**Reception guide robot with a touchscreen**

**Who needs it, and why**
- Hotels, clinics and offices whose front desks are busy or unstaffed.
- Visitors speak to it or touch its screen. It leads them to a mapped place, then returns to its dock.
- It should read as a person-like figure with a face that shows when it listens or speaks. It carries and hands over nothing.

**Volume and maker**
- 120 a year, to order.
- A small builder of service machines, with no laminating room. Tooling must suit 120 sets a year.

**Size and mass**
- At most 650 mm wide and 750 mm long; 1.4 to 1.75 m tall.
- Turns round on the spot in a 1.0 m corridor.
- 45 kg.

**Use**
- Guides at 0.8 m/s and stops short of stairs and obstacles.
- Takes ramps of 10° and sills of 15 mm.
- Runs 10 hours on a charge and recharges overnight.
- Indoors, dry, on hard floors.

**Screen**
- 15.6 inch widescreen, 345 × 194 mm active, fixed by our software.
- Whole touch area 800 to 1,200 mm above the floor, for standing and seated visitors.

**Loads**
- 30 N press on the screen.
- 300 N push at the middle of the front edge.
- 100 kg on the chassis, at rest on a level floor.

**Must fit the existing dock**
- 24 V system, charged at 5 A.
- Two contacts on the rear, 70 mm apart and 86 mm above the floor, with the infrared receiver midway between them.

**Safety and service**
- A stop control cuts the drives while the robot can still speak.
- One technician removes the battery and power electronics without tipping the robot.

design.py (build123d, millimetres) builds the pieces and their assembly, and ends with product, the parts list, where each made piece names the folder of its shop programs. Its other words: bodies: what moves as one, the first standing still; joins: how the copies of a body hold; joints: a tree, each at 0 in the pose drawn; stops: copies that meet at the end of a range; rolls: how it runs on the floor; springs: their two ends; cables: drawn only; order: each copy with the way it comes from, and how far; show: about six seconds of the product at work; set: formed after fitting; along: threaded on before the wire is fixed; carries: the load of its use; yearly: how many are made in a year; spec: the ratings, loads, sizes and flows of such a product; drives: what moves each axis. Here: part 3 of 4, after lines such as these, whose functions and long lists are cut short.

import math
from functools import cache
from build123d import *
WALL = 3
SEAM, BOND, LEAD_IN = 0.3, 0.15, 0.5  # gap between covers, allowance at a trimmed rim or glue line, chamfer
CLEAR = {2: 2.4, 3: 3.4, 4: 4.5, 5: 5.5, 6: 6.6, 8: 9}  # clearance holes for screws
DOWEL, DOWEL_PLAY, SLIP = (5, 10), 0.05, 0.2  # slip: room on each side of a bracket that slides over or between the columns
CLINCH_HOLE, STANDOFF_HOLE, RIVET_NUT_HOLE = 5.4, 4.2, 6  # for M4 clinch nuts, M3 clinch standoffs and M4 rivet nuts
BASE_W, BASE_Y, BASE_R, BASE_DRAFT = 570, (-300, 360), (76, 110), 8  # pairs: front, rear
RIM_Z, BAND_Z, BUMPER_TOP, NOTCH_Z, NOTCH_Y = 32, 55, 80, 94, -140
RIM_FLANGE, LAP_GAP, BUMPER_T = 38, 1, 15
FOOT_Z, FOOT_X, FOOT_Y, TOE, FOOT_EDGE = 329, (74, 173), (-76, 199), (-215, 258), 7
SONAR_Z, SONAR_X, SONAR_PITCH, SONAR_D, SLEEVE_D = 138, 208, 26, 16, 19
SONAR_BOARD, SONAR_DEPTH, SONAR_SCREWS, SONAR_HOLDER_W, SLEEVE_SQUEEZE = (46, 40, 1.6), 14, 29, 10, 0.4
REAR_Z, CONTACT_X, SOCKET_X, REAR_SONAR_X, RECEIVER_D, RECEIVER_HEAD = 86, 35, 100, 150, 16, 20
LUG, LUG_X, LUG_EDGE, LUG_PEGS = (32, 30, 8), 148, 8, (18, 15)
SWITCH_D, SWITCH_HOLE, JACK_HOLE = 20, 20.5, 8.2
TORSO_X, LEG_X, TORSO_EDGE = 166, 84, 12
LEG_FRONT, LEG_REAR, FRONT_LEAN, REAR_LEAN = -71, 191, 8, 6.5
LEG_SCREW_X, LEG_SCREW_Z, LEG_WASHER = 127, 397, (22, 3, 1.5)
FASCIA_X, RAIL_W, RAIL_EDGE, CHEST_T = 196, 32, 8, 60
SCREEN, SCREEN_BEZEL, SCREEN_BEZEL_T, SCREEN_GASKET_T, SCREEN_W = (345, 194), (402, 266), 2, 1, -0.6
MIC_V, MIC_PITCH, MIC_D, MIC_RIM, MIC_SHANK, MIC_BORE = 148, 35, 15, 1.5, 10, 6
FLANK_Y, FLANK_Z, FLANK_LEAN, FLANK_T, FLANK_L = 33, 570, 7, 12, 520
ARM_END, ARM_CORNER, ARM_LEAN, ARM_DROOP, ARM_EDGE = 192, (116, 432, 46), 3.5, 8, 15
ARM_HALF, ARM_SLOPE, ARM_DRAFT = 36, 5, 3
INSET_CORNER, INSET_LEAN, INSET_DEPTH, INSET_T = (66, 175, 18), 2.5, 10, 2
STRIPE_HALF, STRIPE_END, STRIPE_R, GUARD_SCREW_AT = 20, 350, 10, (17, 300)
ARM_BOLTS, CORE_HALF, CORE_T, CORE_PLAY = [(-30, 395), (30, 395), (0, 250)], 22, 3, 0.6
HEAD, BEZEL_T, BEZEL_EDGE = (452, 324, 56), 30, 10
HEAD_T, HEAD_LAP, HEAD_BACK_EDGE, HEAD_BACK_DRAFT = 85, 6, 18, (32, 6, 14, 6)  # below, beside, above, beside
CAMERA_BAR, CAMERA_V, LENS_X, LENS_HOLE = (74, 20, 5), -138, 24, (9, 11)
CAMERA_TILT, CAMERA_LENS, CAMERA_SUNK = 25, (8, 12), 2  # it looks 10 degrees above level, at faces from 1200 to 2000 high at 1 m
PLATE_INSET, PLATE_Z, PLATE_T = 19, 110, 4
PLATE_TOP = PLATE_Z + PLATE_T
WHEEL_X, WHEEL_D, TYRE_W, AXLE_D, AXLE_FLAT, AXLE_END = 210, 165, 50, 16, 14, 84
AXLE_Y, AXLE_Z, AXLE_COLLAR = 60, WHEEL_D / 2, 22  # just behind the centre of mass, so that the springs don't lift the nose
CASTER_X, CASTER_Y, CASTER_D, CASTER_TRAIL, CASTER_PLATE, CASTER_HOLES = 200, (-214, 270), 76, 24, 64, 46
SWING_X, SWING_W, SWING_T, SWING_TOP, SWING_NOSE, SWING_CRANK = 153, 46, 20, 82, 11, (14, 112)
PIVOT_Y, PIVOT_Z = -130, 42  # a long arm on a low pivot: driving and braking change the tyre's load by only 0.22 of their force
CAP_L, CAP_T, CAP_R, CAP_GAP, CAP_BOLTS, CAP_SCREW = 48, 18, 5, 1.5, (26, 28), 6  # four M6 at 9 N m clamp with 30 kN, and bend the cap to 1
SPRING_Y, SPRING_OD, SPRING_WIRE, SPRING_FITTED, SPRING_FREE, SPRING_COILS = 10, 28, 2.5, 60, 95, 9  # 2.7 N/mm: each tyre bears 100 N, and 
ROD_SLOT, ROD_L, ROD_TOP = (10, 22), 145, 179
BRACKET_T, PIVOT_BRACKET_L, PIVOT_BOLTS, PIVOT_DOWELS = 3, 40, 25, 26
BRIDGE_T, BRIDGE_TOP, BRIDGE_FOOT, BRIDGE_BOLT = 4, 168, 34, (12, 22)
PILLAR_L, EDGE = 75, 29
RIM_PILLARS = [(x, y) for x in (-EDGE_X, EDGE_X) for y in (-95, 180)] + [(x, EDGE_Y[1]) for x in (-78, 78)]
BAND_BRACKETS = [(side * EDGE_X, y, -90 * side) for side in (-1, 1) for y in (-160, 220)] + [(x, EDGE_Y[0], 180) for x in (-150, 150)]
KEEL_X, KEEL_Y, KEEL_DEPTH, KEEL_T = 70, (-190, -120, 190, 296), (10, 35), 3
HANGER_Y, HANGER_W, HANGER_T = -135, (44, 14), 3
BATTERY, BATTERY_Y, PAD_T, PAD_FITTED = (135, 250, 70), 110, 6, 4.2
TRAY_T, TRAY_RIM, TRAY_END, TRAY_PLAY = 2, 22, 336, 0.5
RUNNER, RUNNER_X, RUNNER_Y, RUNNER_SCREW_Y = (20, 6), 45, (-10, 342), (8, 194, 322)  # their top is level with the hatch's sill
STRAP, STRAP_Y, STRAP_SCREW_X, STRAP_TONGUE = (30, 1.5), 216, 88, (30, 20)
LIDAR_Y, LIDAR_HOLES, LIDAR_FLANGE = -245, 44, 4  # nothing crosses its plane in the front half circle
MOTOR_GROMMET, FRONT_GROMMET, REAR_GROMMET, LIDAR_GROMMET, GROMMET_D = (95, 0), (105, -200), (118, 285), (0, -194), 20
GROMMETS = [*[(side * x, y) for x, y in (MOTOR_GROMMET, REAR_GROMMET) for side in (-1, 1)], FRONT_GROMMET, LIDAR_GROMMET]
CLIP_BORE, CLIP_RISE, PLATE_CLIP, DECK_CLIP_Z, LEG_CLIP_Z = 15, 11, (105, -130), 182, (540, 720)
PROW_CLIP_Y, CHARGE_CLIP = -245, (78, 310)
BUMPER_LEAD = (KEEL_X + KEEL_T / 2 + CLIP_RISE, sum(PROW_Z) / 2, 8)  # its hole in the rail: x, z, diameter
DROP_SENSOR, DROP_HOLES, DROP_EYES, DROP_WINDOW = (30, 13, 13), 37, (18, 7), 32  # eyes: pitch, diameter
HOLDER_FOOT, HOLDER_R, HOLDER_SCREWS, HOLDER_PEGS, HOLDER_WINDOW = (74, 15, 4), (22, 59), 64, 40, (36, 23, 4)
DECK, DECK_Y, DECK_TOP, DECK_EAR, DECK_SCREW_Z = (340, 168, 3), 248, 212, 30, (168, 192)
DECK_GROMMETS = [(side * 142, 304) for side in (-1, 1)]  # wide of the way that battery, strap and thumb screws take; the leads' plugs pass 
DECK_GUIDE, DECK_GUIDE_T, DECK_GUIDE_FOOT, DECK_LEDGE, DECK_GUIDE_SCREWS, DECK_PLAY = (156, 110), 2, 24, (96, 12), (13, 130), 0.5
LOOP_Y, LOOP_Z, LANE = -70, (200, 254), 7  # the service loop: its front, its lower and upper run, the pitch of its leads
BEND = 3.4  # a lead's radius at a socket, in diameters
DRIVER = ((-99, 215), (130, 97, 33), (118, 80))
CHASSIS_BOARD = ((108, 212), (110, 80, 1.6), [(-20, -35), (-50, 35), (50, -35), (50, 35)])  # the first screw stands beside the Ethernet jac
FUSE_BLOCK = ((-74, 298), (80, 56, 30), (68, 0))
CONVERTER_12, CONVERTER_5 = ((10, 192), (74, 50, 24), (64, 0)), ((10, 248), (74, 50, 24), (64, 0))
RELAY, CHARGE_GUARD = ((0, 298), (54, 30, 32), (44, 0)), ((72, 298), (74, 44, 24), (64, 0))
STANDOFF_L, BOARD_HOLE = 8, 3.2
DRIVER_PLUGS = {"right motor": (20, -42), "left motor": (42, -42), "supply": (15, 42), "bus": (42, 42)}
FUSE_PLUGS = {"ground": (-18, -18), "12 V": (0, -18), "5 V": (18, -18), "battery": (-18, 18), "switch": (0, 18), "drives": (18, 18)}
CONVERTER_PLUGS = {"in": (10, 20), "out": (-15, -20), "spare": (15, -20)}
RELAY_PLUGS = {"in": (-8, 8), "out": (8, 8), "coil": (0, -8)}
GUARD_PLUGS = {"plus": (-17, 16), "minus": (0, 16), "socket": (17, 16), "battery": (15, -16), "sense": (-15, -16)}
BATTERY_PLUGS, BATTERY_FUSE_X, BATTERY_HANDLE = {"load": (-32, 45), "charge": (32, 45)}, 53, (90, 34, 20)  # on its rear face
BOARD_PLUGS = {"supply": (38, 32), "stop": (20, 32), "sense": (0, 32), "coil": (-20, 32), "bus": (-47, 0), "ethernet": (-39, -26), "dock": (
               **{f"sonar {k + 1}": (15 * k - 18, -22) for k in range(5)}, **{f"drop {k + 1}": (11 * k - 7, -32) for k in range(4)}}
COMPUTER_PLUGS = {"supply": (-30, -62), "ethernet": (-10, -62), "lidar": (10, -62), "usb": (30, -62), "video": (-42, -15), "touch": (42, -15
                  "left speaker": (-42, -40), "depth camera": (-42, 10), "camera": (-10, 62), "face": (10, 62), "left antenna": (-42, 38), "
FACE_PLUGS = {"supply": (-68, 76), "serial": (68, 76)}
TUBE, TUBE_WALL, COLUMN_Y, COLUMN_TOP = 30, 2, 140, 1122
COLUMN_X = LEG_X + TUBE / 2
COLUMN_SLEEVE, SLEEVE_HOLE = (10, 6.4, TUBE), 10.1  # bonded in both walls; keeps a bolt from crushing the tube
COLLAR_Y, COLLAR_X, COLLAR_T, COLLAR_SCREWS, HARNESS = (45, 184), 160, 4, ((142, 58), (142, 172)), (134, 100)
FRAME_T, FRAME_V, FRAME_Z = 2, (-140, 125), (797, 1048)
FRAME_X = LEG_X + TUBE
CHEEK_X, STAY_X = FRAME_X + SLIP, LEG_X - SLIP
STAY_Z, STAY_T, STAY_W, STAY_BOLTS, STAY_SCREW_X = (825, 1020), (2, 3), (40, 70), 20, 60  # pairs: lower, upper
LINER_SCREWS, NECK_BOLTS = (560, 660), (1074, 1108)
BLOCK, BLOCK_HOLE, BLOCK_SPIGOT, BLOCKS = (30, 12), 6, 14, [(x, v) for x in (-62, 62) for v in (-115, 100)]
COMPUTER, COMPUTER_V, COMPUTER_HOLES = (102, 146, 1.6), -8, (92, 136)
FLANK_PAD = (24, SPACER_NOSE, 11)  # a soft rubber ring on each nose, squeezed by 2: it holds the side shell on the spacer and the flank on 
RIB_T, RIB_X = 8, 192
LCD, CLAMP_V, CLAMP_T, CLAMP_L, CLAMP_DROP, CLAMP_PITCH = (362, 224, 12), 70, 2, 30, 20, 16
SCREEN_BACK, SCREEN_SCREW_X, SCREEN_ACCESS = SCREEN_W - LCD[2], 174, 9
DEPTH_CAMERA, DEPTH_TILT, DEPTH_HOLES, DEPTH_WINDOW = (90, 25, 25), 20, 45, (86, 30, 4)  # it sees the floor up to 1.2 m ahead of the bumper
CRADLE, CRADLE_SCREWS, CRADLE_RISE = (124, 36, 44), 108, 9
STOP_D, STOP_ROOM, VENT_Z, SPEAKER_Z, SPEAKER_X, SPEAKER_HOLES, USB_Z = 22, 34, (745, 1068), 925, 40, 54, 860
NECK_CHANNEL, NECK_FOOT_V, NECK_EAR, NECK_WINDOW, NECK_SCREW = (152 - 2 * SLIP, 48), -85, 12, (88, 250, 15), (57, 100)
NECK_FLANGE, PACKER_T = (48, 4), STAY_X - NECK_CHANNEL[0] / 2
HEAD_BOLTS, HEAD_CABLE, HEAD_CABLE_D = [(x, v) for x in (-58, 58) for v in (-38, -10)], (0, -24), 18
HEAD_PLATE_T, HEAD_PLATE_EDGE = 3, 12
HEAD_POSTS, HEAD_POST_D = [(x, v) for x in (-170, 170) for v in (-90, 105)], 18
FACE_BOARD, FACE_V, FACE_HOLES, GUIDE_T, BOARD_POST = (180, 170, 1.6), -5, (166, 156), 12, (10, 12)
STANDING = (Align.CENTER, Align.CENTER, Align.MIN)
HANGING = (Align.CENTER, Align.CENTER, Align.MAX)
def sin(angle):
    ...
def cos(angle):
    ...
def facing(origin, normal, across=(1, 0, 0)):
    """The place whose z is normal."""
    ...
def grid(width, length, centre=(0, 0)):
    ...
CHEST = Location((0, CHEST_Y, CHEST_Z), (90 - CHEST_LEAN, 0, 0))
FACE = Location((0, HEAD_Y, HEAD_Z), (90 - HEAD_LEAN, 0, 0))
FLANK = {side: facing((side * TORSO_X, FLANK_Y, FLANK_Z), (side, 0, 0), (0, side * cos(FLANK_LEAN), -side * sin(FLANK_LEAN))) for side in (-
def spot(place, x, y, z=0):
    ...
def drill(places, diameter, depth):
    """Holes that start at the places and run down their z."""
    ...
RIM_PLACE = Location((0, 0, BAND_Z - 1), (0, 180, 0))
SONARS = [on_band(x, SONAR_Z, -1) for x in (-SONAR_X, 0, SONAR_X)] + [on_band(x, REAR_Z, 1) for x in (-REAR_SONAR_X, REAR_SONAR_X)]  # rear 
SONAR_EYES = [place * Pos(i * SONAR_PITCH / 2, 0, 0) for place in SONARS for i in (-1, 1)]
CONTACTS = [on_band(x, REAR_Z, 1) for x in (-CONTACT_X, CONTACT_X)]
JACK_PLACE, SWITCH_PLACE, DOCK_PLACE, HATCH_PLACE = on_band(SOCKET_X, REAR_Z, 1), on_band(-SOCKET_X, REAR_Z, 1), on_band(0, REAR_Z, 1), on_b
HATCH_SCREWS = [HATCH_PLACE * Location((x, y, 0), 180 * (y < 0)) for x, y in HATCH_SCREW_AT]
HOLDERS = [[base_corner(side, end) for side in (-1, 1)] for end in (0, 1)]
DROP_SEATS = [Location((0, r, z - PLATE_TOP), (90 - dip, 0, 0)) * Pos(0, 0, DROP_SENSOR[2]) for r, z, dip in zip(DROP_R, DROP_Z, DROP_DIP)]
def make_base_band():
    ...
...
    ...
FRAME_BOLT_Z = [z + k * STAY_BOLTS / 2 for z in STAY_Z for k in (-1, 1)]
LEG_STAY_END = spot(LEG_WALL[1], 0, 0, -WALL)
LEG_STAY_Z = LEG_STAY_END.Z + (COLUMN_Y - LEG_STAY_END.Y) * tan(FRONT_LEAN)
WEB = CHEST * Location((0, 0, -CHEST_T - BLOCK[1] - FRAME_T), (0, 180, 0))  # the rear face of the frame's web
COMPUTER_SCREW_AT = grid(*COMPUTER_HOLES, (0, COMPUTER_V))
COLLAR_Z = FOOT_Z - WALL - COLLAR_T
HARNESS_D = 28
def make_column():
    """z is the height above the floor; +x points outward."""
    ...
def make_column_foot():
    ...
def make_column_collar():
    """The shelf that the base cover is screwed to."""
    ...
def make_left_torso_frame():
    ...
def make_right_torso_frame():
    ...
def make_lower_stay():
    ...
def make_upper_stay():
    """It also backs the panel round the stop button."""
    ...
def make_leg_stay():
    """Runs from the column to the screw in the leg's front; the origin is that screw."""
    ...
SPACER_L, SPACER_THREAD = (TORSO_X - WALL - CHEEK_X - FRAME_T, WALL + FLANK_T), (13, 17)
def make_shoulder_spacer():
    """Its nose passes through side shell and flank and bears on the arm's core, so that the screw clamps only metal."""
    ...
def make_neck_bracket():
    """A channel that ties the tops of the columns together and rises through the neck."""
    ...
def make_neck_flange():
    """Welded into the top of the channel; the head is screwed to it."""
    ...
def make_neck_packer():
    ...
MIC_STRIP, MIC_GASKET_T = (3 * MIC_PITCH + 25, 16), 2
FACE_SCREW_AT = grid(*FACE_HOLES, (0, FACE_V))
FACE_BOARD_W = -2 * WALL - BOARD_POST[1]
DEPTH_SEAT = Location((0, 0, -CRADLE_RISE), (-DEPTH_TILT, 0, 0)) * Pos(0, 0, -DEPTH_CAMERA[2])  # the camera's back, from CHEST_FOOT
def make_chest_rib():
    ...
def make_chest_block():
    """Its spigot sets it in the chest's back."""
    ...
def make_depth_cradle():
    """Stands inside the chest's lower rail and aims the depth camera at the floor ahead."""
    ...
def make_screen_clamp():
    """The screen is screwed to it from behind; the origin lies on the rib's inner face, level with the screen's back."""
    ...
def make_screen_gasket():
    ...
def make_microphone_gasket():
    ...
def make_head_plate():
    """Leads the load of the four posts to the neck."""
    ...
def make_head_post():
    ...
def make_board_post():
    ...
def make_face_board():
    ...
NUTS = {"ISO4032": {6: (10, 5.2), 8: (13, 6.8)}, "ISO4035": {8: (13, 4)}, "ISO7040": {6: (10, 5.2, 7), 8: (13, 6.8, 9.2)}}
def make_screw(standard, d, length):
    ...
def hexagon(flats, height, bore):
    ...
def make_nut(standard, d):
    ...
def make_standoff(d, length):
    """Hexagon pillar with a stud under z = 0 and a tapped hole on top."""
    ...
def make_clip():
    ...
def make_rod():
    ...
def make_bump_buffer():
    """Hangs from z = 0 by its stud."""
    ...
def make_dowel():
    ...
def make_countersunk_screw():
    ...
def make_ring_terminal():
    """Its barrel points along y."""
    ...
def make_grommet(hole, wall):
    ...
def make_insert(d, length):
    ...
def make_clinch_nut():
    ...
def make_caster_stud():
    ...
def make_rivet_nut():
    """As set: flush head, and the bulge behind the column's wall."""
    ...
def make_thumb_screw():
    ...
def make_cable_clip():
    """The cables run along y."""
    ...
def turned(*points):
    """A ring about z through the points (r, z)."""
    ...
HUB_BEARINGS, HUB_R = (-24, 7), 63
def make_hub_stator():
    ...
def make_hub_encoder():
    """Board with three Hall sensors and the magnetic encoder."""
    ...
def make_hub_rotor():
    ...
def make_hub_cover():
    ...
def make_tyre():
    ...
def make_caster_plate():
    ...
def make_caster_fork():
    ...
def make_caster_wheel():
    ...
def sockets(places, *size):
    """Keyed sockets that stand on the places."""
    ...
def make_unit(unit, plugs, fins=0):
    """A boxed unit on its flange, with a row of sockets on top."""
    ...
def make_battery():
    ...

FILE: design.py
def make_lidar():
    """Hangs from z = 0; its window is level with the slot over the bumper."""
    with BuildPart() as lidar:
        with BuildSketch():
            RectangleRounded(56, 56, 6)
            holes(grid(LIDAR_HOLES, LIDAR_HOLES), CLEAR[4])
        extrude(amount=-LIDAR_FLANGE)
        add(turned((0, -38), (26, -38, 4), (26, -29), (24, -29), (24, -17), (26, -17), (26, -LIDAR_FLANGE), (0, -LIDAR_FLANGE)))
        sockets([facing((0, 25, -10), (0, 1, 0))], 12, 7, 7)
    return lidar.part


def make_drop_sensor():
    """Its back lies on z = 0, and it looks down z."""
    width, length, height = DROP_SENSOR
    with BuildPart() as sensor:
        with BuildSketch():
            SlotOverall(DROP_HOLES + 8, 8)
            holes(grid(DROP_HOLES, 0), CLEAR[3])
        extrude(amount=-2)
        Box(width, length, height, align=HANGING)
        drill([facing((*at, -height), (0, 0, -1)) for at in grid(DROP_EYES[0], 0)], DROP_EYES[1], 1)
        sockets([facing((0, length / 2, -height / 2), (0, 1, 0))], 10, 6, 6)
    return sensor.part


def make_depth_camera():
    """Its back lies on z = 0."""
    with BuildPart() as camera:
        with BuildSketch():
            RectangleRounded(*DEPTH_CAMERA[:2], 10)
        extrude(amount=DEPTH_CAMERA[2])
        drill([(x, 0, DEPTH_CAMERA[2]) for x in (-32, -17, 3, 18)], 8, 1)
        drill([facing((*at, 0), (0, 0, -1)) for at in grid(DEPTH_HOLES, 0)], 3, 5)
        sockets([Rot(180, 0, 0)], 11, 6, 5)
    return camera.part


def make_sonar():
    with BuildPart() as sonar:
        with BuildSketch(Plane.XY.offset(-SONAR_DEPTH)):
            Rectangle(*SONAR_BOARD[:2])
            holes(grid(0, SONAR_SCREWS), BOARD_HOLE)
        extrude(amount=-SONAR_BOARD[2])
        with Locations(*[(*at, -SONAR_DEPTH) for at in grid(SONAR_PITCH, 0)]):
            Cylinder(SONAR_D / 2, SONAR_DEPTH - 0.5, align=STANDING)
        sockets([Location((0, 0, -SONAR_DEPTH - SONAR_BOARD[2]), (180, 0, 0))], 14, 6, 6)
    return sonar.part


def make_panel_device(thread, length, *head):
    """A switch or socket that is held in a panel by a nut; head: its outline (r, z) in front of the panel."""
    with BuildPart() as device:
        add(turned((0, -length), (thread / 2 - 1, -length), (thread / 2 - 1, -12), (thread / 2, -12), (thread / 2, 0), *head))
        sockets([Location((0, 0, -length), (180, 0, 0))], 12, 7, 6)
    return device.part


def make_jack():
    return turned((0, -13), (3.25, -13), (3.25, -8), (4, -8), (4, 0), (5, 0), (5, 2), (2.85, 2), (2.85, -7), (0, -7))


def make_touchscreen():
    with BuildPart() as screen:
        Box(*LCD, align=HANGING)
        with Locations((0, 0, -LCD[2])):
            Box(170, 100, 14, align=HANGING)
        drill([facing((*at, -LCD[2]), (0, 0, -1)) for at in SCREEN_SCREW_AT], 4, 8)
        sockets([Location((side * CHEST_WINDOW[0], CHEST_WINDOW[1], -LCD[2] - 14), (180, 0, 0)) for side in SIDES], 16, 8, 6)
    return screen.part


def make_microphone_array():
    with BuildPart() as array:
        Box(*MIC_STRIP, 1.6, align=HANGING)
        with GridLocations(MIC_PITCH, 0, 4, 1):
            Cylinder(MIC_BORE / 2, 1.5, align=STANDING)
        sockets([Location((-MIC_PITCH, 0, -1.6), (180, 0, 0))], 12, 6, 6)
    return array.part


def make_camera():
    with BuildPart() as camera:
        with BuildSketch():
            Rectangle(92, 16)
            holes(CAMERA_SCREW_AT, CLEAR[2])
        extrude(amount=-1.6)
        with GridLocations(LENS_X, 0, 3, 1):
            Cylinder(CAMERA_LENS[0] / 2, CAMERA_LENS[1], align=STANDING)
        sockets([Location((0, 0, -1.6), (180, 0, 0))], 12, 6, 5)
    return camera.part


def make_computer():
    with BuildPart() as computer:
        add(board(COMPUTER, grid(*COMPUTER_HOLES)))
        with Locations((0, 0, COMPUTER[2])):
            Box(44, 44, 4, align=STANDING)
            with GridLocations(6, 0, 8, 1):
                Box(2, 44, 16, align=STANDING)
        sockets([(x, y, COMPUTER[2]) for x, y in COMPUTER_PLUGS.values()], 13, 9, 10)
    return computer.part


def make_speaker():
    with BuildPart() as speaker:
        with BuildSketch():
            RectangleRounded(66, 66, 6)
        extrude(amount=-30)
        with Locations((0, 0, 0)):
            Cone(10, 26, 8, align=HANGING, mode=Mode.SUBTRACT)
        drill([(*at, 0) for at in grid(SPEAKER_HOLES, SPEAKER_HOLES)], 3, 8)
        sockets([Location((0, 0, -30), (180, 0, 0))], 10, 6, 6)
    return speaker.part


def make_antenna():
    with BuildPart() as antenna:
        Box(22, 100, 1, align=STANDING)
    return antenna.part


# ---------------------------------------------------------------- places

UPSIDE_DOWN = Rot(180, 0, 0)


def above(points, z):
    return [Pos(x, y, z) for x, y, *_ in points]


def below(points, z):
    return [Pos(x, y, z) * UPSIDE_DOWN for x, y, *_ in points]


def outward(side, x, y, z):
    """A place on the right (side -1) or left (1); z points away from the middle, y up."""
    return facing((side * x, y, z), (side, 0, 0), (0, side, 0))


def moved(places, z, turn=Rot()):
    return [place * Pos(0, 0, z) * turn for place in places]


SWINGS = [(side * SWING_X, SPRING_Y) for side in SIDES]
BUMPS = [(side * SWING_X, BUMP_Y) for side in SIDES]
HUBS = [outward(side, WHEEL_X, AXLE_Y, AXLE_Z) for side in SIDES]
PINS = [outward(side, SWING_X - FORK_INSIDE / 2 - BRACKET_T, PIVOT_Y, PIVOT_Z) * Rot(0, 180, 0) for side in SIDES]
BUSHES = [Pos(side * SWING_X, 0, 0) * outward(end, SWING_W / 2, PIVOT_Y, PIVOT_Z) for side in SIDES for end in SIDES]
CAP_Z = SWING_TOP + CAP_GAP
COLUMNS = [Location((side * COLUMN_X, COLUMN_Y, 0), 90 - 90 * side) for side in SIDES]
COLLARS = [Location((0, 0, COLLAR_Z + COLLAR_T), (0, 180, 0)), Location((0, 0, COLLAR_Z))]
LEG_STAYS = [facing((side * LEG_STAY_END.X, LEG_STAY_END.Y, LEG_STAY_END.Z), (0, -side * sin(FRONT_LEAN), side * cos(FRONT_LEAN)), (side, 0, 0)) for side in SIDES]
LEG_STAY_SCREWS = [outward(side, FRAME_X + FRAME_T, COLUMN_Y, LEG_STAY_Z) for side in SIDES]
LINER_SCREW_PLACES = [outward(side, LEG_X - WALL, COLUMN_Y, z) * UPSIDE_DOWN for side in SIDES for z in LINER_SCREWS]
FRAME_BOLTS = [outward(side, CHEEK_X + FRAME_T, COLUMN_Y, z) for side in SIDES for z in FRAME_BOLT_Z]
FRAME_NUTS = [bolt * Pos(0, 0, STAY_X - CHEEK_X - FRAME_T - STAY_T[k // 2 % 2]) * UPSIDE_DOWN for k, bolt in enumerate(FRAME_BOLTS)]
NECK_BOLT_PLACES = [outward(side, FRAME_X, COLUMN_Y, z) for side in SIDES for z in NECK_BOLTS]
NECK_NUTS = moved(NECK_BOLT_PLACES, STAY_X - FRAME_X - PACKER_T - FRAME_T, UPSIDE_DOWN)
COLUMN_SLEEVES = [outward(side, FRAME_X, COLUMN_Y, z) * UPSIDE_DOWN for side in SIDES for z in (*FRAME_BOLT_Z, *NECK_BOLTS)]
RIVET_NUTS = [*moved(LINER_SCREW_PLACES, -WALL), *moved(LEG_STAY_SCREWS, -FRAME_T), *DECK_SCREWS]
CLIPS = [*[Pos(side * PLATE_CLIP[0], PLATE_CLIP[1], PLATE_TOP) for side in SIDES], *[facing((side * FRAME_X, COLUMN_Y, DECK_CLIP_Z), (side, 0, 0), (0, 0, 1)) for side in SIDES],
         *[facing((side * COLUMN_X, COLUMN_Y - TUBE / 2, z), (0, -1, 0)) for side in SIDES for z in LEG_CLIP_Z],
         facing((KEEL_X + KEEL_T / 2, PROW_CLIP_Y, BUMPER_LEAD[1]), (1, 0, 0), (0, 0, -1)), facing((*CHARGE_CLIP, PLATE_Z), (0, 0, -1), (0, 1, 0))]
BRACKETS = [Location((x, y, PLATE_TOP), turn) for x, y, turn in BAND_BRACKETS]
STAY_NUTS = [screw * Pos(0, 0, -WALL - STAY_T[k // 2]) * UPSIDE_DOWN for k, screw in enumerate(PANEL_SCREWS)]
LEG_NUTS = moved(LEG_WALL.values(), -WALL - FRAME_T, UPSIDE_DOWN)
NECK_COVER_NUTS = moved(NECK_SCREWS, -FRAME_T, UPSIDE_DOWN)
BATTERY_PLACE = Pos(0, BATTERY_Y, BATTERY_Z)
DROP_PLACES = [holder * seat for pair, seat in zip(HOLDERS, DROP_SEATS) for holder in pair]
DROP_SCREWS = [place * Pos(*at, -2) * UPSIDE_DOWN for place in DROP_PLACES for at in grid(DROP_HOLES, 0)]
SONAR_SCREW_PLACES = [sonar * Pos(*at, -SONAR_DEPTH - SONAR_BOARD[2]) * UPSIDE_DOWN for sonar in SONARS for at in grid(0, SONAR_SCREWS)]
CONTACT_NUTS = moved(CONTACTS, -WALL - CONTACT_WASHER[2], UPSIDE_DOWN)
TERMINALS = moved(CONTACT_NUTS, NUTS["ISO4032"][6][1])
SPACERS = [outward(side, CHEEK_X + FRAME_T, bolt.Y, bolt.Z) for side in SIDES for bolt in SHOULDER_BOLTS]
SPACER_SCREWS = moved(SPACERS, -FRAME_T, UPSIDE_DOWN)

ARMS = [FLANK[side] * Location((0, 0, FLANK_T), (0, -90, 0)) for side in SIDES]
ARM_SCREWS = moved(SPACERS, sum(SPACER_L) + CORE_T)
FLANK_PADS = moved(SPACERS, SPACER_L[0] + (SPACER_L[1] - FLANK_PAD[2]) / 2)
ARM_INSETS = [arm * place for arm in ARMS for place in (ARM_CHEEK * Pos(0, 0, BOND - INSET_DEPTH), Location((0, ARM_END, -ARM_HALF), (-ARM_SLOPE, 0, 0)) * Pos(0, 0, INSET_DEPTH - INSET_T - BOND))]
GUARD_SCREWS = [arm * on_arm(side * GUARD_SCREW_AT[0], GUARD_SCREW_AT[1], -0.1) for arm in ARMS for side in SIDES]
CLAMPS = [CHEST * Location((side * RIB_X, v, SCREEN_BACK), 90 - 90 * side) for side, v in CLAMP_SCREWS]
CLAMP_SCREW_PLACES = [clamp * facing((-CLAMP_T, k * CLAMP_PITCH / 2, -CLAMP_DROP), (-1, 0, 0)) for clamp in CLAMPS for k in SIDES]
SCREEN_PLACE = CHEST * Pos(0, 0, SCREEN_W)
DEPTH_PLACE = CHEST_FOOT * DEPTH_SEAT
BLOCK_PLACES = [WEB * Pos(*at, 0) for at in BLOCKS]
COMPUTER_PLACE = WEB * Pos(0, COMPUTER_V, STANDOFF_L)
COMPUTER_SCREWS = [WEB * Pos(*at, 0) for at in COMPUTER_SCREW_AT]
ANTENNAS = [outward(side, TORSO_X - WALL, 215, 990) * UPSIDE_DOWN for side in SIDES]
INTO_FACE = Rot(0, 180, 0)
POSTS = [FACE * Pos(*at, WALL + HEAD_PLATE_T - HEAD_T) * INTO_FACE for at in HEAD_POSTS]
GLYPHS = [FACE * Location((x, v, 0), turn) for x, v, _, turn in FEATURES]
FACE_BOARD_PLACE = FACE * Pos(0, FACE_V, FACE_BOARD_W - FACE_BOARD[2])
FACE_SCREWS = [FACE * Pos(*at, FACE_BOARD_W - FACE_BOARD[2]) * INTO_FACE for at in FACE_SCREW_AT]
CAMERA_PLACE = FACE * CAMERA_SEAT
CAMERA_SCREW_PLACES = [CAMERA_PLACE * Pos(*at, -1.6) * INTO_FACE for at in CAMERA_SCREW_AT]
HEAD_SCREWS = [FACE * Pos(*at, WALL + HEAD_PLATE_T - HEAD_T) for at in HEAD_BOLTS]
BOARD_Z = DECK_TOP + STANDOFF_L

if __name__ == "__main__":
    m3x6, (m4x8, m4x10, m4x12) = make_screw("ISO7045", 3, 6), [make_screw("ISO7380", 4, length) for length in (8, 10, 12)]
    m6x16, m6x45, m6x50 = [make_screw("ISO4762", 6, length) for length in (16, 45, 50)]
    tapping, lock_m6, clinch_nut, panel_nut = make_screw("TAPPING", 2.9, 9.5), make_nut("ISO7040", 6), make_clinch_nut(), hexagon(26, 4, STOP_D)

    def copies(piece, places):
        return [place * piece for place in places]

    assembly = Compound(children=[
        Pos(0, 0, PLATE_Z) * make_base_plate(),  # Base plate-1
        *copies(make_keel(), [outward(1, side * KEEL_X - KEEL_T / 2, 0, PLATE_Z) for side in SIDES]),  # Keel
        Pos() * make_bumper_rail(),  # Bumper rail-1
        *copies(make_rail_hanger(), [facing((side * (BASE_W / 2 - BUMPER_RAIL_INSET), HANGER_Y, PLATE_Z), (0, -side, 0), (side, 0, 0)) for side in SIDES]),  # Rail hanger
        *copies(make_dowel(), above(PIVOT_DOWEL_AT, PLATE_TOP - DOWEL[1]) + above(COLUMN_DOWEL_AT, PLATE_Z)),  # Dowel
        *copies(make_caster_plate(), above(CASTERS, 0)),  # Caster plate
        *copies(make_caster_fork(), above(CASTERS, 0)),  # Caster fork
        *copies(make_caster_wheel(), [facing((x, y + CASTER_TRAIL, CASTER_D / 2), (1, 0, 0)) for x, y in CASTERS]),  # Caster wheel
        *copies(make_caster_stud(), below(CASTER_BOLTS, PLATE_TOP)),  # Caster stud
        *copies(lock_m6, below(CASTER_BOLTS, PLATE_Z - 4)),  # Caster nut
        *copies(make_pivot_bracket(), [Pos(side * SWING_X, PIVOT_Y, PIVOT_Z) for side in SIDES]),  # Pivot bracket
        *copies(m6x16, above(PIVOT_BOLT_AT, PLATE_TOP)),  # Pivot bolt
        *copies(lock_m6, below(PIVOT_BOLT_AT, PLATE_Z - BRACKET_T)),  # Pivot nut
        *copies(make_spring_bridge(), [Pos(side * SWING_X, BRIDGE_Y, PLATE_TOP) for side in SIDES]),  # Spring bridge
        *copies(m6x16, above(BRIDGE_BOLT_AT, PLATE_TOP + BRIDGE_T)),  # Bridge bolt
        *copies(lock_m6, below(BRIDGE_BOLT_AT, PLATE_Z)),  # Bridge nut
        *copies(make_rod(), above(SWINGS, ROD_TOP)),  # Spring rod
        *copies(make_nut("ISO4032", 8), above(SWINGS, BRIDGE_TOP)),  # Rod nut
        *copies(make_nut("ISO4035", 8), below(SWINGS, BRIDGE_TOP - BRIDGE_T)),  # Rod jam nut
        *copies(make_nut("ISO7040", 8), above(SWINGS, SPRING_HEAD + SEAT[1])),  # Preload nut
        *copies(make_spring_seat(), above(SWINGS, SPRING_HEAD)),  # Spring seat
        *copies(make_spring(), above(SWINGS, SPRING_FOOT)),  # Spring
        *copies(make_bump_buffer(), above(BUMPS, BRIDGE_TOP - BRIDGE_T)),  # Bump buffer
        *copies(lock_m6, above(BUMPS, BRIDGE_TOP)),  # Buffer nut
        *copies(tube(DROOP_BUFFER[0], 7.7, DROOP_BUFFER[1]), below(SWINGS, DROOP_TOP)),  # Droop buffer
        *copies(tube(16, 8.4, 1.6), below(SWINGS, DROOP_TOP - DROOP_BUFFER[1])),  # Droop washer
        *copies(make_nut("ISO7040", 8), below(SWINGS, DROOP_TOP - DROOP_BUFFER[1] - 1.6)),  # Droop nut
        *copies(make_swing_arm(), [Pos(side * SWING_X, PIVOT_Y, PIVOT_Z) for side in SIDES]),  # Swing arm
        *copies(make_pivot_bush(), BUSHES),  # Pivot bush
        *copies(make_pivot_pin(), PINS),  # Pivot pin
        *copies(make_clip(), moved(PINS, -PIN_GRIP - 0.95, Rot(0, 0, 90))),  # Pin clip
        *copies(make_axle_cap(), [Pos(side * SWING_X, AXLE_Y, CAP_Z) for side in SIDES]),  # Axle cap
        *copies(make_screw("ISO4762", CAP_SCREW, 35), above([at for side in SIDES for at in grid(*CAP_BOLTS, (side * SWING_X, AXLE_Y))], CAP_Z + CAP_T)),  # Axle screw
        *copies(make_hub_stator(), HUBS),  # Hub stator
        *copies(make_hub_encoder(), HUBS),  # Hub encoder
        *copies(tube(24.4, 17, 12), [hub * Pos(0, 0, z) for hub in HUBS for z in HUB_BEARINGS]),  # Hub bearing inner ring
        *copies(tube(40, 24.5, 12), [hub * Pos(0, 0, z) for hub in HUBS for z in HUB_BEARINGS]),  # Hub bearing outer ring
        *copies(make_hub_rotor(), HUBS),  # Hub rotor
        *copies(make_hub_cover(), HUBS),  # Hub cover
        *copies(make_tyre(), HUBS),  # Tyre
        Pos(0, LIDAR_Y, PLATE_Z) * make_lidar(),  # Lidar-1
        *copies(m4x8, below(LIDAR_SCREW_AT, PLATE_Z - LIDAR_FLANGE)),  # Lidar screw
        *copies(make_front_drop_holder(), HOLDERS[0]),  # Front drop holder
        *copies(make_rear_drop_holder(), HOLDERS[1]),  # Rear drop holder
        *copies(make_screw("ISO7380", 3, 8), above(HOLDER_SCREW_AT, PLATE_TOP + HOLDER_FOOT[2])),  # Holder screw
        *copies(make_drop_sensor(), DROP_PLACES),  # Drop sensor
        *copies(tapping, DROP_SCREWS),  # Drop sensor screw
        *copies(make_grommet(GROMMET_D, PLATE_T), above(GROMMETS, PLATE_Z)),  # Plate grommet
        Pos(0, 0, PLATE_TOP) * make_battery_tray(),  # Battery tray-1
        *copies(make_battery_runner(), above(grid(2 * RUNNER_X, 0), PLATE_TOP + TRAY_T)),  # Battery runner
        *copies(make_countersunk_screw(), above(TRAY_SCREW_AT, BATTERY_Z - RUNNER_SUNK)),  # Tray screw
        Pos(0, STRAP_Y, STRAP_Z - PAD_T) * make_battery_pad(),  # Battery pad-1
        BATTERY_PLACE * make_battery(),  # Battery-1
        Pos(0, STRAP_Y, PLATE_TOP) * make_battery_strap(),  # Battery strap-1
        *copies(make_thumb_screw(), above(STRAP_SCREW_AT, PLATE_TOP + STRAP[1])),  # Strap screw
        *copies(make_deck_guide(), [Location((side * DECK_GUIDE_X, DECK_Y, PLATE_TOP), 90 - 90 * side) for side in SIDES]),  # Deck guide
        *copies(m4x8, above(GUIDE_SCREW_AT, PLATE_TOP + DECK_GUIDE_T)),  # Guide screw
        Pos() * make_deck(),  # Deck-1
        *copies(make_grommet(HARNESS_D, DECK[2]), above(DECK_GROMMETS, DECK_TOP - DECK[2])),  # Deck grommet
        *copies(m4x12, moved(DECK_SCREWS, DECK[2])),  # Deck screw
        Pos(*DRIVER[0], DECK_TOP) * make_unit(DRIVER, DRIVER_PLUGS.values(), 12),  # Motor driver-1
        Pos(*FUSE_BLOCK[0], DECK_TOP) * make_unit(FUSE_BLOCK, FUSE_PLUGS.values()),  # Fuse block-1
        Pos(*CONVERTER_12[0], DECK_TOP) * make_unit(CONVERTER_12, CONVERTER_PLUGS.values(), 7),  # Converter 12 V-1
        Pos(*CONVERTER_5[0], DECK_TOP) * make_unit(CONVERTER_5, CONVERTER_PLUGS.values(), 7),  # Converter 5 V-1
        Pos(*RELAY[0], DECK_TOP) * make_unit(RELAY, RELAY_PLUGS.values()),  # Drive relay-1
        Pos(*CHARGE_GUARD[0], DECK_TOP) * make_unit(CHARGE_GUARD, GUARD_PLUGS.values()),  # Charge guard-1
        *copies(m3x6, above(UNIT_SCREW_AT, DECK_TOP + 2)),  # Unit screw
        *copies(make_standoff(3, STANDOFF_L), above(BOARD_SCREW_AT, DECK_TOP)),  # Board standoff
        Pos(*CHASSIS_BOARD[0], BOARD_Z) * make_chassis_board(),  # Chassis board-1
        *copies(m3x6, above(BOARD_SCREW_AT, BOARD_Z + CHASSIS_BOARD[1][2])),  # Board screw
        *copies(make_column(), COLUMNS),  # Column
        *copies(make_column_foot(), moved(COLUMNS, PLATE_TOP)),  # Column foot
        *copies(make_column_collar(), COLLARS),  # Column collar
        *copies(make_grommet(HARNESS_D, COLLAR_T), [Pos(side * HARNESS[0], HARNESS[1], COLLAR_Z) for side in SIDES]),  # Collar grommet
        *copies(make_screw("ISO4762", 8, 12), below(COLUMN_BOLT_AT, PLATE_Z)),  # Column screw
        *copies(make_rivet_nut(), RIVET_NUTS),  # Rivet nut
        *copies(tube(*COLUMN_SLEEVE), COLUMN_SLEEVES),  # Column sleeve
        *copies(make_cable_clip(), CLIPS),  # Cable clip
        Pos() * make_base_band(),  # Base band-1
        *copies(make_band_bracket(), BRACKETS),  # Band bracket
        *copies(clinch_nut, moved(BRACKETS, FRAME_T)),  # Band nut
        *copies(m4x10, below(BAND_BRACKETS, PLATE_Z)),  # Band screw
        *copies(make_hatch_lug(), moved(HATCH_SCREWS, -WALL - LUG[2])),  # Hatch lug
        *copies(make_insert(4, LUG[2]), moved(HATCH_SCREWS, -WALL)),  # Hatch insert
        HATCH_PLACE * Pos(0, 0, -WALL) * make_base_hatch(),  # Base hatch-1
        *copies(m4x10, HATCH_SCREWS),  # Hatch screw
        *copies(tube(SLEEVE_D + SLEEVE_SQUEEZE, SONAR_D - SLEEVE_SQUEEZE, SONAR_DEPTH), moved(SONAR_EYES, -SONAR_DEPTH)),  # Sonar sleeve
        *copies(make_sonar_holder(), SONARS),  # Sonar holder
        *copies(make_sonar(), SONARS),  # Sonar
        *copies(tapping, SONAR_SCREW_PLACES),  # Sonar screw
        DOCK_PLACE * make_contact_block(),  # Contact block-1
        DOCK_PLACE * Pos(0, 0, CONTACT_FLOOR) * make_panel_device(RECEIVER_D, 20, (RECEIVER_HEAD / 2, 0), (RECEIVER_HEAD / 2, 3, 1), (0, 3)),  # Dock receiver-1
        DOCK_PLACE * Pos(0, 0, -WALL) * UPSIDE_DOWN * hexagon(19, 4, RECEIVER_D),  # Receiver nut-1
        *copies(make_charging_contact(), moved(CONTACTS, CONTACT_FLOOR)),  # Charging contact
        *copies(tube(*CONTACT_WASHER), moved(CONTACTS, -WALL, UPSIDE_DOWN)),  # Contact washer
        *copies(make_nut("ISO4032", 6), CONTACT_NUTS),  # Contact nut
        *copies(make_ring_terminal(), TERMINALS),  # Ring terminal
        *copies(lock_m6, moved(TERMINALS, RING_TERMINAL[2])),  # Terminal nut
        JACK_PLACE * make_jack(),  # Charge socket-1
        JACK_PLACE * Pos(0, 0, -WALL) * UPSIDE_DOWN * make_nut("ISO4035", 8),  # Socket nut-1
        SWITCH_PLACE * make_panel_device(SWITCH_D, 28, (12, 0), (12, 3, 1), (7, 3), (7, 5, 1), (0, 5)),  # Main switch-1
        SWITCH_PLACE * Pos(0, 0, -WALL) * UPSIDE_DOWN * hexagon(24, 4, SWITCH_D),  # Switch nut-1
        *copies(make_standoff(4, PILLAR_L), below(RIM_PILLARS, PLATE_Z)),  # Rim pillar
        RIM_PLACE * make_bottom_rim(),  # Bottom rim-1
        Pos() * make_bumper(),  # Bumper-1
        *copies(m4x10, below(RIM_PILLARS, RIM_Z)),  # Rim screw
        Pos() * make_base_cover(),  # Base cover-1
        *copies(m4x8, above([(side * x, y) for side in SIDES for x, y in COLLAR_SCREWS], FOOT_Z)),  # Cover screw
        Pos() * make_waist_liner(),  # Waist liner-1
        *copies(m4x12, LINER_SCREW_PLACES),  # Liner screw
        *copies(make_leg_stay(), LEG_STAYS),  # Leg stay
        *copies(clinch_nut, LEG_NUTS),  # Leg nut
        *copies(m4x12, LEG_STAY_SCREWS),  # Stay screw
        Pos() * make_right_torso_frame(),  # Right torso frame-1
        Pos() * make_left_torso_frame(),  # Left torso frame-1
        Pos() * make_lower_stay(),  # Lower stay-1
        Pos() * make_upper_stay(),  # Upper stay-1
        *copies(clinch_nut, STAY_NUTS),  # Stay nut
        *copies(m6x45, FRAME_BOLTS),  # Frame bolt
        *copies(lock_m6, FRAME_NUTS),  # Frame nut
        *copies(make_shoulder_spacer(), SPACERS),  # Shoulder spacer
        *copies(make_screw("ISO7380", 5, 12), SPACER_SCREWS),  # Spacer screw
        Pos() * make_neck_bracket(),  # Neck bracket-1
        FACE * Pos(0, 0, -HEAD_T - NECK_FLANGE[1]) * make_neck_flange(),  # Neck flange-1
        *copies(make_neck_packer(), [outward(side, STAY_X - PACKER_T, COLUMN_Y, sum(NECK_BOLTS) / 2) for side in SIDES]),  # Neck packer
        *copies(m6x50, NECK_BOLT_PLACES),  # Neck bolt
        *copies(lock_m6, NECK_NUTS),  # Neck nut
        *copies(tube(STANDOFF_HOLE, 3, FRAME_T + STANDOFF_L), moved(COMPUTER_SCREWS, -FRAME_T)),  # Computer standoff
        COMPUTER_PLACE * make_computer(),  # Computer-1
        *copies(m3x6, moved(COMPUTER_SCREWS, STANDOFF_L + COMPUTER[2])),  # Computer screw
        Pos() * make_fascia(),  # Fascia-1
        *copies(make_chest_rib(), [outward(1, x, 0, 0) for x in (-RIB_X - RIB_T, RIB_X)]),  # Chest rib
        SCREEN_PLACE * make_screen_gasket(),  # Screen gasket-1
        SCREEN_PLACE * Pos(0, 0, SCREEN_GASKET_T) * make_screen_bezel(),  # Screen bezel-1
        SCREEN_PLACE * make_touchscreen(),  # Touchscreen-1
        *copies(make_screen_clamp(), CLAMPS),  # Screen clamp
        *copies(tapping, CLAMP_SCREW_PLACES),  # Clamp screw
        *copies(m4x8, [CHEST * Pos(*at, SCREEN_BACK - CLAMP_T) * UPSIDE_DOWN for at in SCREEN_SCREW_AT]),  # Screen screw
        *copies(make_microphone_ring(), MICS),  # Microphone ring
        CHEST * Pos(0, MIC_V, -WALL - MIC_GASKET_T) * make_microphone_gasket(),  # Microphone gasket-1
        CHEST * Pos(0, MIC_V, -WALL - MIC_GASKET_T) * make_microphone_array(),  # Microphone array-1
        Pos() * make_chest_back(),  # Chest back-1
        CHEST_FOOT * make_depth_cradle(),  # Depth cradle-1
        *copies(tapping, [CHEST_FOOT * Pos(*at, 0) for at in grid(CRADLE_SCREWS, 0)]),  # Cradle screw
        DEPTH_PLACE * make_depth_camera(),  # Depth camera-1
        *copies(m3x6, [DEPTH_PLACE * Pos(*at, -WALL) * UPSIDE_DOWN for at in grid(DEPTH_HOLES, 0)]),  # Depth sensor screw
        outward(-1, FASCIA_X + BOND, 0, 0) * make_right_rail(),  # Right rail-1
        outward(1, FASCIA_X + BOND, 0, 0) * make_left_rail(),  # Left rail-1
        *copies(make_chest_block(), moved(BLOCK_PLACES, -FRAME_T - BLOCK[1])),  # Chest block
        *copies(make_insert(5, 8), moved(BLOCK_PLACES, -FRAME_T)),  # Chest insert
        *copies(make_screw("ISO7380", 5, 10), BLOCK_PLACES),  # Chest screw
        outward(-1, LEG_X, 0, 0) * make_right_side_shell(),  # Right side shell-1
        outward(1, LEG_X, 0, 0) * make_left_side_shell(),  # Left side shell-1
        *copies(make_antenna(), ANTENNAS),  # Antenna
        *copies(make_leg_washer(), LEG_WALL.values()),  # Leg washer
        *copies(m4x12, moved(LEG_WALL.values(), LEG_WASHER[1])),  # Leg screw
        *copies(tube(*FLANK_PAD), FLANK_PADS),  # Flank pad
        *copies(make_flank(), FLANK.values()),  # Flank
        *copies(make_arm_core(), ARMS),  # Arm core
        *copies(make_screw("ISO4762", 5, 12), ARM_SCREWS),  # Arm screw
        *copies(make_arm_shell(), ARMS),  # Arm shell

        *copies(make_arm_counter_shell(), moved(ARMS, 0, Rot(0, 180, 0))),  # Arm counter shell
        *copies(make_arm_inset(), ARM_INSETS),  # Arm inset
        *copies(make_screw("ISO7380", 3, 8), GUARD_SCREWS),  # Guard screw
        *copies(clinch_nut, NECK_COVER_NUTS),  # Neck cover nut
        Pos() * make_neck_cover(),  # Neck cover-1
        *copies(m4x8, moved(NECK_SCREWS, WALL)),  # Neck cover screw
        HEAD_BACK_PLACE * make_head_back(),  # Head back-1
        FACE * Pos(0, 0, WALL - HEAD_T) * make_head_plate(),  # Head plate-1
        *copies(m4x12, HEAD_SCREWS),  # Head screw
        FACE * Pos(*HEAD_CABLE, -HEAD_T - NECK_FLANGE[1]) * make_grommet(HEAD_CABLE_D, NECK_FLANGE[1] + WALL + HEAD_PLATE_T),  # Head grommet-1
        FACE * Pos(0, 0, -BEZEL_T) * make_head_bezel(),  # Head bezel-1
        FACE * Pos(0, 0, -2 * WALL) * make_light_mask(),  # Light mask-1
        FACE * Pos(0, 0, -WALL) * make_face_window(),  # Face window-1
        *copies(make_eye_lens(), moved(GLYPHS[:2], -2 * WALL)),  # Eye lens
        *copies(make_mouth_lens(), moved(GLYPHS[2:], -2 * WALL)),  # Mouth lens
        *copies(make_light_guide(), moved(GLYPHS, -WALL - GUIDE_T)),  # Light guide
        FACE * Pos(0, CAMERA_V, -WALL) * make_camera_bar(),  # Camera bar-1
        FACE * make_camera_wedge(),  # Camera wedge-1
        CAMERA_PLACE * make_camera(),  # Camera-1
        *copies(make_insert(2, WALL), moved(CAMERA_SCREW_PLACES, -1.6)),  # Camera insert
        *copies(make_screw("ISO7045", 2, 4), CAMERA_SCREW_PLACES),  # Camera screw
        *copies(make_board_post(), [FACE * Pos(*at, FACE_BOARD_W) for at in FACE_SCREW_AT]),  # Board post
        FACE_BOARD_PLACE * make_face_board(),  # Face board-1
        *copies(tapping, FACE_SCREWS),  # Face board screw
        *copies(make_head_post(), POSTS),  # Head post
        *copies(make_insert(4, 8), POSTS),  # Post insert
        *copies(m4x12, moved(POSTS, WALL + HEAD_PLATE_T)),  # Post screw
        Pos() * make_back_panel(),  # Back panel-1
        *copies(make_speaker(), moved(SPEAKERS, -WALL)),  # Speaker
        *copies(make_screw("ISO7380", 3, 8), SPEAKER_SCREWS),  # Speaker screw
        STOP_PLACE * make_panel_device(STOP_D, 40, (15, 0), (15, 10), (9, 10), (9, 18), (20, 18), (20, 28, 6), (0, 31)),  # Stop button-1
        USB_PLACE * make_panel_device(STOP_D, 22, (13, 0), (13, 3, 1), (7, 3), (7, -9), (0, -9)),  # USB port-1
        *copies(panel_nut, moved([STOP_PLACE, USB_PLACE], -WALL, UPSIDE_DOWN)),  # Panel nut
        *copies(m4x10, PANEL_SCREWS),  # Panel screw
    ])


# ---------------------------------------------------------------- product

UP, DOWN, FRONT, REAR = (0, 0, 1), (0, 0, -1), (0, -1, 0), (0, 1, 0)
HANDS = {"right": (1, -1), "left": (2, 1)}  # copy number, side
CLIP_HOSTS = [*["Base plate-1"] * 2, *[f"Column-{1 + (place.position.X > 0)}" for place in CLIPS[2:-2]], "Keel-2", "Base plate-1"]
CORNERS = ["front right", "rear right", "front left", "rear left"]
WHITE, BLACK, STEEL_COAT = "#e6e4e1 paint", "#141213 paint", "dark grey paint"
HUB_MOTOR = "6.5 inch brushless hub motor 24 V 250 W, 7 N m, with Hall sensors, 1024-line encoder, two 6203-2RS bearings and solid tyre"
PACK = "lithium battery pack 24 V 20 Ah with protection board and thermistor, pull handle, and blade fuses at its sockets: load 30 A, charge 7.5 A"
CASTER = "3 inch twin-wheel swivel caster, 110 high, 60 kg"


def made(material, finish, *names):
    return {name: {"folder": name.lower().replace(" ", "_"), "material": material, "finish": finish} for name in names}


def standard(part, *names):
    return {name: {"bought": part} for name in names}


def unit(part, finish, material, grams, *threads):
    return {"bought": part, "finish": finish, "material": material, "grams": grams, **({"threads": list(threads)} if threads else {})}


def thread(male, d, pitch, start, end, at=(0, 0)):
    return {"male": male, "d": d, "pitch": pitch, "from": [*at, start], "to": [*at, end]}


def some(name, count, first=1):
    return [f"{name}-{k}" for k in range(first, first + count)]


def way(place, direction=UP):
    return [round(v, 5) for v in spot(place, *direction) - place.position]


def put(copies, source=UP, travel=60):
    return {"put": [copies] if isinstance(copies, str) else copies, "from": list(source), "travel": travel}


def each(name, places, travel=30, direction=UP, first=1):
    """Steps that bring the copies of a piece in along their own axes."""
    ways = {}
    for k, place in enumerate(places, first):
        ways.setdefault(tuple(way(place, direction)), []).append(f"{name}-{k}")
    return [put(copies, source, travel) for source, copies in ways.items()]


def group(name, steps, source, travel):
    return [{"group": name, "steps": steps}, put(f"@{name}", source, travel)]


def joined(how, name, count, to):
    return [[copy, to if "-" in to else f"{to}-{k + 1}", how] for k, copy in enumerate(some(name, count))]


def hub_motor(k):
    return [f"Hub stator-{k}", f"Hub encoder-{k}", *some("Hub bearing inner ring", 2, 2 * k - 1)], [f"Hub rotor-{k}", f"Hub cover-{k}", f"Tyre-{k}", *some("Hub bearing outer ring", 2, 2 * k - 1)]


def band_bracket_steps():
    return [step for k in range(1, len(BRACKETS) + 1) for step in group(f"bracket {k}", [{"put": [f"Band bracket-{k}"]}, put(f"Band nut-{k}", UP, 40)], UP, 60)]


def sonar_steps(first, last):
    places = SONARS[first - 1:last]
    return [*each("Sonar sleeve", SONAR_EYES[2 * first - 2:2 * last], first=2 * first - 1), *each("Sonar holder", places, 20, DOWN, first), *each("Sonar", places, 30, DOWN, first),
            *each("Sonar screw", SONAR_SCREW_PLACES[2 * first - 2:2 * last], 15, first=2 * first - 1)]


def drop_steps():
    holders = some("Front drop holder", 2) + some("Rear drop holder", 2)
    return [step for k, (holder, place) in enumerate(zip(holders, DROP_PLACES), 1) for step in group(f"drop sensor {k}", [
        {"put": [holder]}, put(f"Drop sensor-{k}", way(place, DOWN), 30), put(some("Drop sensor screw", 2, 2 * k - 1), way(place, DOWN), 30)], UP, 60)]


def suspension_steps(hand):
    k, side = HANDS[hand]
    return [
        *group(f"{hand} strut", [
            {"put": [f"Spring rod-{k}"]}, put(f"Rod jam nut-{k}"), put(f"Preload nut-{k}", DOWN, 130)], DOWN, 180),
        put(f"Rod nut-{k}"), put(f"Spring seat-{k}", DOWN, 130), put(f"Spring-{k}", DOWN, 130),
        *group(f"{hand} drive", [
            {"put": [f"Swing arm-{k}"]}, *each("Pivot bush", BUSHES[2 * k - 2:2 * k], first=2 * k - 1), put(sum(hub_motor(k), []), UP, 120), put(f"Axle cap-{k}"),
            put(some("Axle screw", 4, 4 * k - 3))], DOWN, 200),
        put(f"Pivot pin-{k}", (-side, 0, 0), 80), put(f"Pin clip-{k}", DOWN, 25),
        put(f"Droop buffer-{k}", DOWN), put(f"Droop washer-{k}", DOWN), put(f"Droop nut-{k}", DOWN),
    ]


def side_steps(hand):
    k, side = HANDS[hand]
    out = (side, 0, 0)
    return [
        *group(f"{hand} side", [{"put": [f"{hand.title()} side shell-1"]}, put(f"Antenna-{k}", (-side, 0, 0), 100)], out, 220),
        put(f"Leg washer-{k}", way(LEG_WALL[side])), put(f"Leg screw-{k}", way(LEG_WALL[side])), put(some("Flank pad", 3, 3 * k - 2), out),
        put(f"Flank-{k}", out, 100), put(f"Arm core-{k}", out, 100), put(some("Arm screw", 3, 3 * k - 2), out, 130),
        *group(f"{hand} guard", [
            {"put": [f"Arm shell-{k}"]}, put(f"Arm counter shell-{k}", way(ARMS[k - 1], DOWN)), put(f"Arm inset-{2 * k - 1}", way(ARMS[k - 1])), put(f"Arm inset-{2 * k}", way(ARMS[k - 1], DOWN))], out, 140),
        *each("Guard screw", GUARD_SCREWS[2 * k - 2:2 * k], first=2 * k - 1),
    ]


def cable(d, finish, *points):
    """A cable through the points; one that isn't on the chassis comes with its body's name."""
    stops = [(point[0], Vector(point[1])) if isinstance(tuple(point)[0], str) else ("chassis", Vector(point)) for point in points]
    legs = [(b - a).normalized() for (_, a), (_, b) in zip(stops, stops[1:])]
    ways = [legs[0], *[(a + b).normalized() for a, b in zip(legs, legs[1:])], legs[-1]]
    return {"d": d, "finish": f"{finish} rubber", "through": [[body, [round(v, 1) for v in at], [round(v, 3) for v in along]] for (body, at), along in zip(stops, ways)]}


def out_of(place, lead=14):
    """The two points on which a cable leaves a socket."""
    return [spot(place, 0, 0, -1), spot(place, 0, 0, lead)]


def into(place, lead=14):
    return out_of(place, lead)[::-1]


def plug(box, plugs, name):
    (x, y), (_, _, height), _ = box
    return Pos(x + plugs[name][0], y + plugs[name][1], DECK_TOP + height)


def board_plug(name):
    return Pos(*CHASSIS_BOARD[0], BOARD_Z + 8) * Pos(*BOARD_PLUGS[name], 0)


def computer_plug(name):
    return COMPUTER_PLACE * Pos(*COMPUTER_PLUGS[name], COMPUTER[2] + 10)


def battery_plug(name):
    x, z = BATTERY_PLUGS[name]
    return BATTERY_PLACE * facing((x, BATTERY[1] / 2 + 8, z), (0, 1, 0))


def behind(place, depth):
    return place * Pos(0, 0, -depth) * UPSIDE_DOWN


def face_plug(name):
    return behind(FACE_BOARD_PLACE * Pos(*FACE_PLUGS[name], 0), 6)


def turning(socket, r, *angles):
    """The points on which a cable leaves a socket and bends toward its -y."""
    return [*out_of(socket, 4), *[spot(socket, 0, -r * (1 - cos(angle)), 4 + r * sin(angle)) for angle in angles]]


def rising(start, toward, top, r):
    """The points on which a cable rises from an upright end on the deck, and bends level toward another point."""
    along = Vector(toward.X - start.X, toward.Y - start.Y).normalized()
    return [start, *[Vector(start.X, start.Y, top - r * (1 - sin(angle))) + along * (r * (1 - cos(angle))) for angle in (0, 30, 60, 85)]]


def bow(d, start, end):
    """The points of a bow between two upright ends, low enough to pass the hatch."""
    r = min(BEND * d, Vector(end.X - start.X, end.Y - start.Y).length / 2)
    top = max(start.Z, end.Z) + 3 + r
    return [*rising(start, end, top, r), *reversed(rising(end, start, top, r))]


def link(d, finish, start, end):
    return cable(d, finish, *bow(d, spot(start, 0, 0, -1), spot(end, 0, 0, -1)))


def clipped(k, a, b):
    """The two points on which a cable passes a clip, so far off its middle."""
    return [spot(CLIPS[k], a, y, CLIP_RISE + b) for y in (-12, 12)]


def bundled(k):
    """Where the k-th of five leads lies in a grommet or clip."""
    return 4.5 * cos(72 * k), 4.5 * sin(72 * k)


def through_plate(at, side, k):
    x, y = side * at[0] + bundled(k)[0], at[1] + bundled(k)[1]
    return [(x, y, PLATE_Z - 5), (x, y, PLATE_TOP + 8)]


def from_front(side, k):
    """A lane from the plate's clip rearward, up, and forward again into the service loop."""
    a, b = bundled(k)
    return [*clipped(side > 0, a, b), (side * 114 + a, -40, 128 + b), (side * 114 + a, 50 - b, 130 + b), (side * 112 + a, 88 - b, 162), (side * 98 + a, 60, 194 - b)]


def past_column(side, a, b):
    return [*sorted(clipped(2 + (side > 0), b, a), key=lambda point: -point.Y), (side * 108 + a, 80, 192 + b)]


def from_rear(side, k):
    """A lane up through the plate, forward under the deck and through the column's clip."""
    (a, b), (x, y) = bundled(k), REAR_GROMMET
    return [(side * (x - 8) + a, y + 14 + b, 90), *through_plate(REAR_GROMMET, side, k), (side * (x + 4) + a, y - 30, 170 + b), *past_column(side, a, b)]


def up_leg(side, dx, dy):
    """A lane from the base, through the collar's grommet and the leg's two clips, into the torso."""
    x, y = side * HARNESS[0] + dx, HARNESS[1] + dy
    return [(x, y, 310), (x, y, 345), (x, y, 450), *clipped(5 + side, dx, -dy), *clipped(6 + side, dx, -dy), (x - side * 55, y - 12, 785)]


def from_leg(side, dx, dy):
    """A lane from the torso down the leg."""
    x, y = side * HARNESS[0] + dx, HARNESS[1] + dy
    return [*reversed(up_leg(side, dx, dy)), (x, y, 245), (x - side * 18, y - 28, 210)]


LOOP_LANES = ["switch", "right motor", "left motor", "12 V", "5 V", "sonar 1", "drop 1", "sonar 2", "drop 2", "sonar 3", "drop 3", "sonar 4", "drop 4", "bumper", "sonar 5", "dock", "stop",
              "plus", "minus", "socket", "ethernet"]


def service_loop(name):
    """Forward over the battery, round, and back toward the gap between the columns. It pays out as the deck is drawn."""
    x, (low, high) = LANE * (LOOP_LANES.index(name) - (len(LOOP_LANES) - 1) / 2), LOOP_Z
    r = (high - low) / 2
    return [(x, -5, low), (x, LOOP_Y + r, low), (x, LOOP_Y, low + r), (x, LOOP_Y + r, high)]


def deck_lead(name, d, finish, points, socket):
    """Comes through the service loop, and round the column if it must, to an upright socket on the deck."""
    loop, end = service_loop(name), spot(socket, 0, 0, -1)
    x, _, high = loop[-1]
    top = max(high, end.Z + 3 + BEND * d)
    over = [Vector(x, COLUMN_Y - 20, top), *[Vector((3 * x + end.X) / 4, COLUMN_Y + 30, top)] * (end.X > LEG_X)]
    return cable(d, finish, *points, *loop, *over, *reversed(rising(end, over[-1], top, BEND * d)))


def up_neck(x):
    """A lane inside the neck bracket, into the head."""
    return [(x, 110, 1030), *[spot(NECK_WEB, x, v, -NECK_CHANNEL[1] / 2) for v in (-60, 100, 190)], *[spot(FACE, x, HEAD_CABLE[1], w - HEAD_T) for w in (-18, -4, 20)]]


def motor_lead(hand):
    _, side = HANDS[hand]
    x, y, end = side * MOTOR_GROMMET[0], MOTOR_GROMMET[1], side * (WHEEL_X - AXLE_END)
    slack = [(f"{hand} swing arm", (end + side * 4, AXLE_Y, AXLE_Z)), (f"{hand} swing arm", (end - side * 12, AXLE_Y, AXLE_Z)), (x - side * 6, AXLE_Y - 20, 66), (x, y + 6, 72), (x, y, 100), (x, y, 125)]
    return deck_lead(f"{hand} motor", 6, "black", [*slack, (x, y + 35, 152), (x - side * 4, y + 64, 180), (side * 70, y + 38, 204)], plug(DRIVER, DRIVER_PLUGS, f"{hand} motor"))


def board_lead(name, *points):
    return deck_lead(name, 3, "grey", points, board_plug(name))


def sonar_socket(k):
    return out_of(behind(SONARS[k - 1], SONAR_DEPTH + SONAR_BOARD[2] + 6), 10)


def drop_lead(k):
    """Leaves the sensor upward and stays above the plate, out of every beam; at the rear it passes the window of the deck's guide."""
    end, side, place = k > 2, SIDES[(k - 1) % 2], DROP_PLACES[k - 1]
    socket = place * facing((0, DROP_SENSOR[1] / 2 + 6, -DROP_SENSOR[2] / 2), (0, 1, 0))
    if end:
        onward = [(side * 195, 270, 166), (side * DECK_GUIDE_X, 245, 164), (side * 132, 195, 178), *past_column(side, 0, 0)]
    else:
        onward = [(side * 190, -215, 128), (side * 118, -175, 126), *from_front(side, 2)]
    return board_lead(f"drop {k}", *turning(socket, 11, 45, 90, 135), *onward)


def bumper_lead():
    """Runs along the left prow in a clip, and up through the plate behind the lidar's half circle."""
    (x, y), hole = FRONT_GROMMET, facing((BUMPER_LEAD[0], BASE_Y[0] + BUMPER_T, BUMPER_LEAD[1]), (0, 1, 0))
    return board_lead("bumper", *out_of(hole), *clipped(-2, 0, 0), (x - 12, y - 12, 68), (x, y, PLATE_Z - 10), (x, y, PLATE_TOP + 4), (x, y + 10, 132), (x, y + 28, 134), *from_front(1, 3))


def from_dock(k):
    """A lane through the clip under the plate's rear edge."""
    return [*clipped(-1, *bundled(k)), *from_rear(1, k)]


def contact_lead(k, name, finish):
    barrel = TERMINALS[k] * facing((0, RING_TERMINAL[3], 2.5), (0, 1, 0))
    x, y = barrel.position.X, CHARGE_CLIP[1]
    return deck_lead(name, 4, finish, [*turning(barrel, 16, 45, 90, 135, 170), (x + 10, y + 2, 88), *from_dock(k)], GUARD[name])
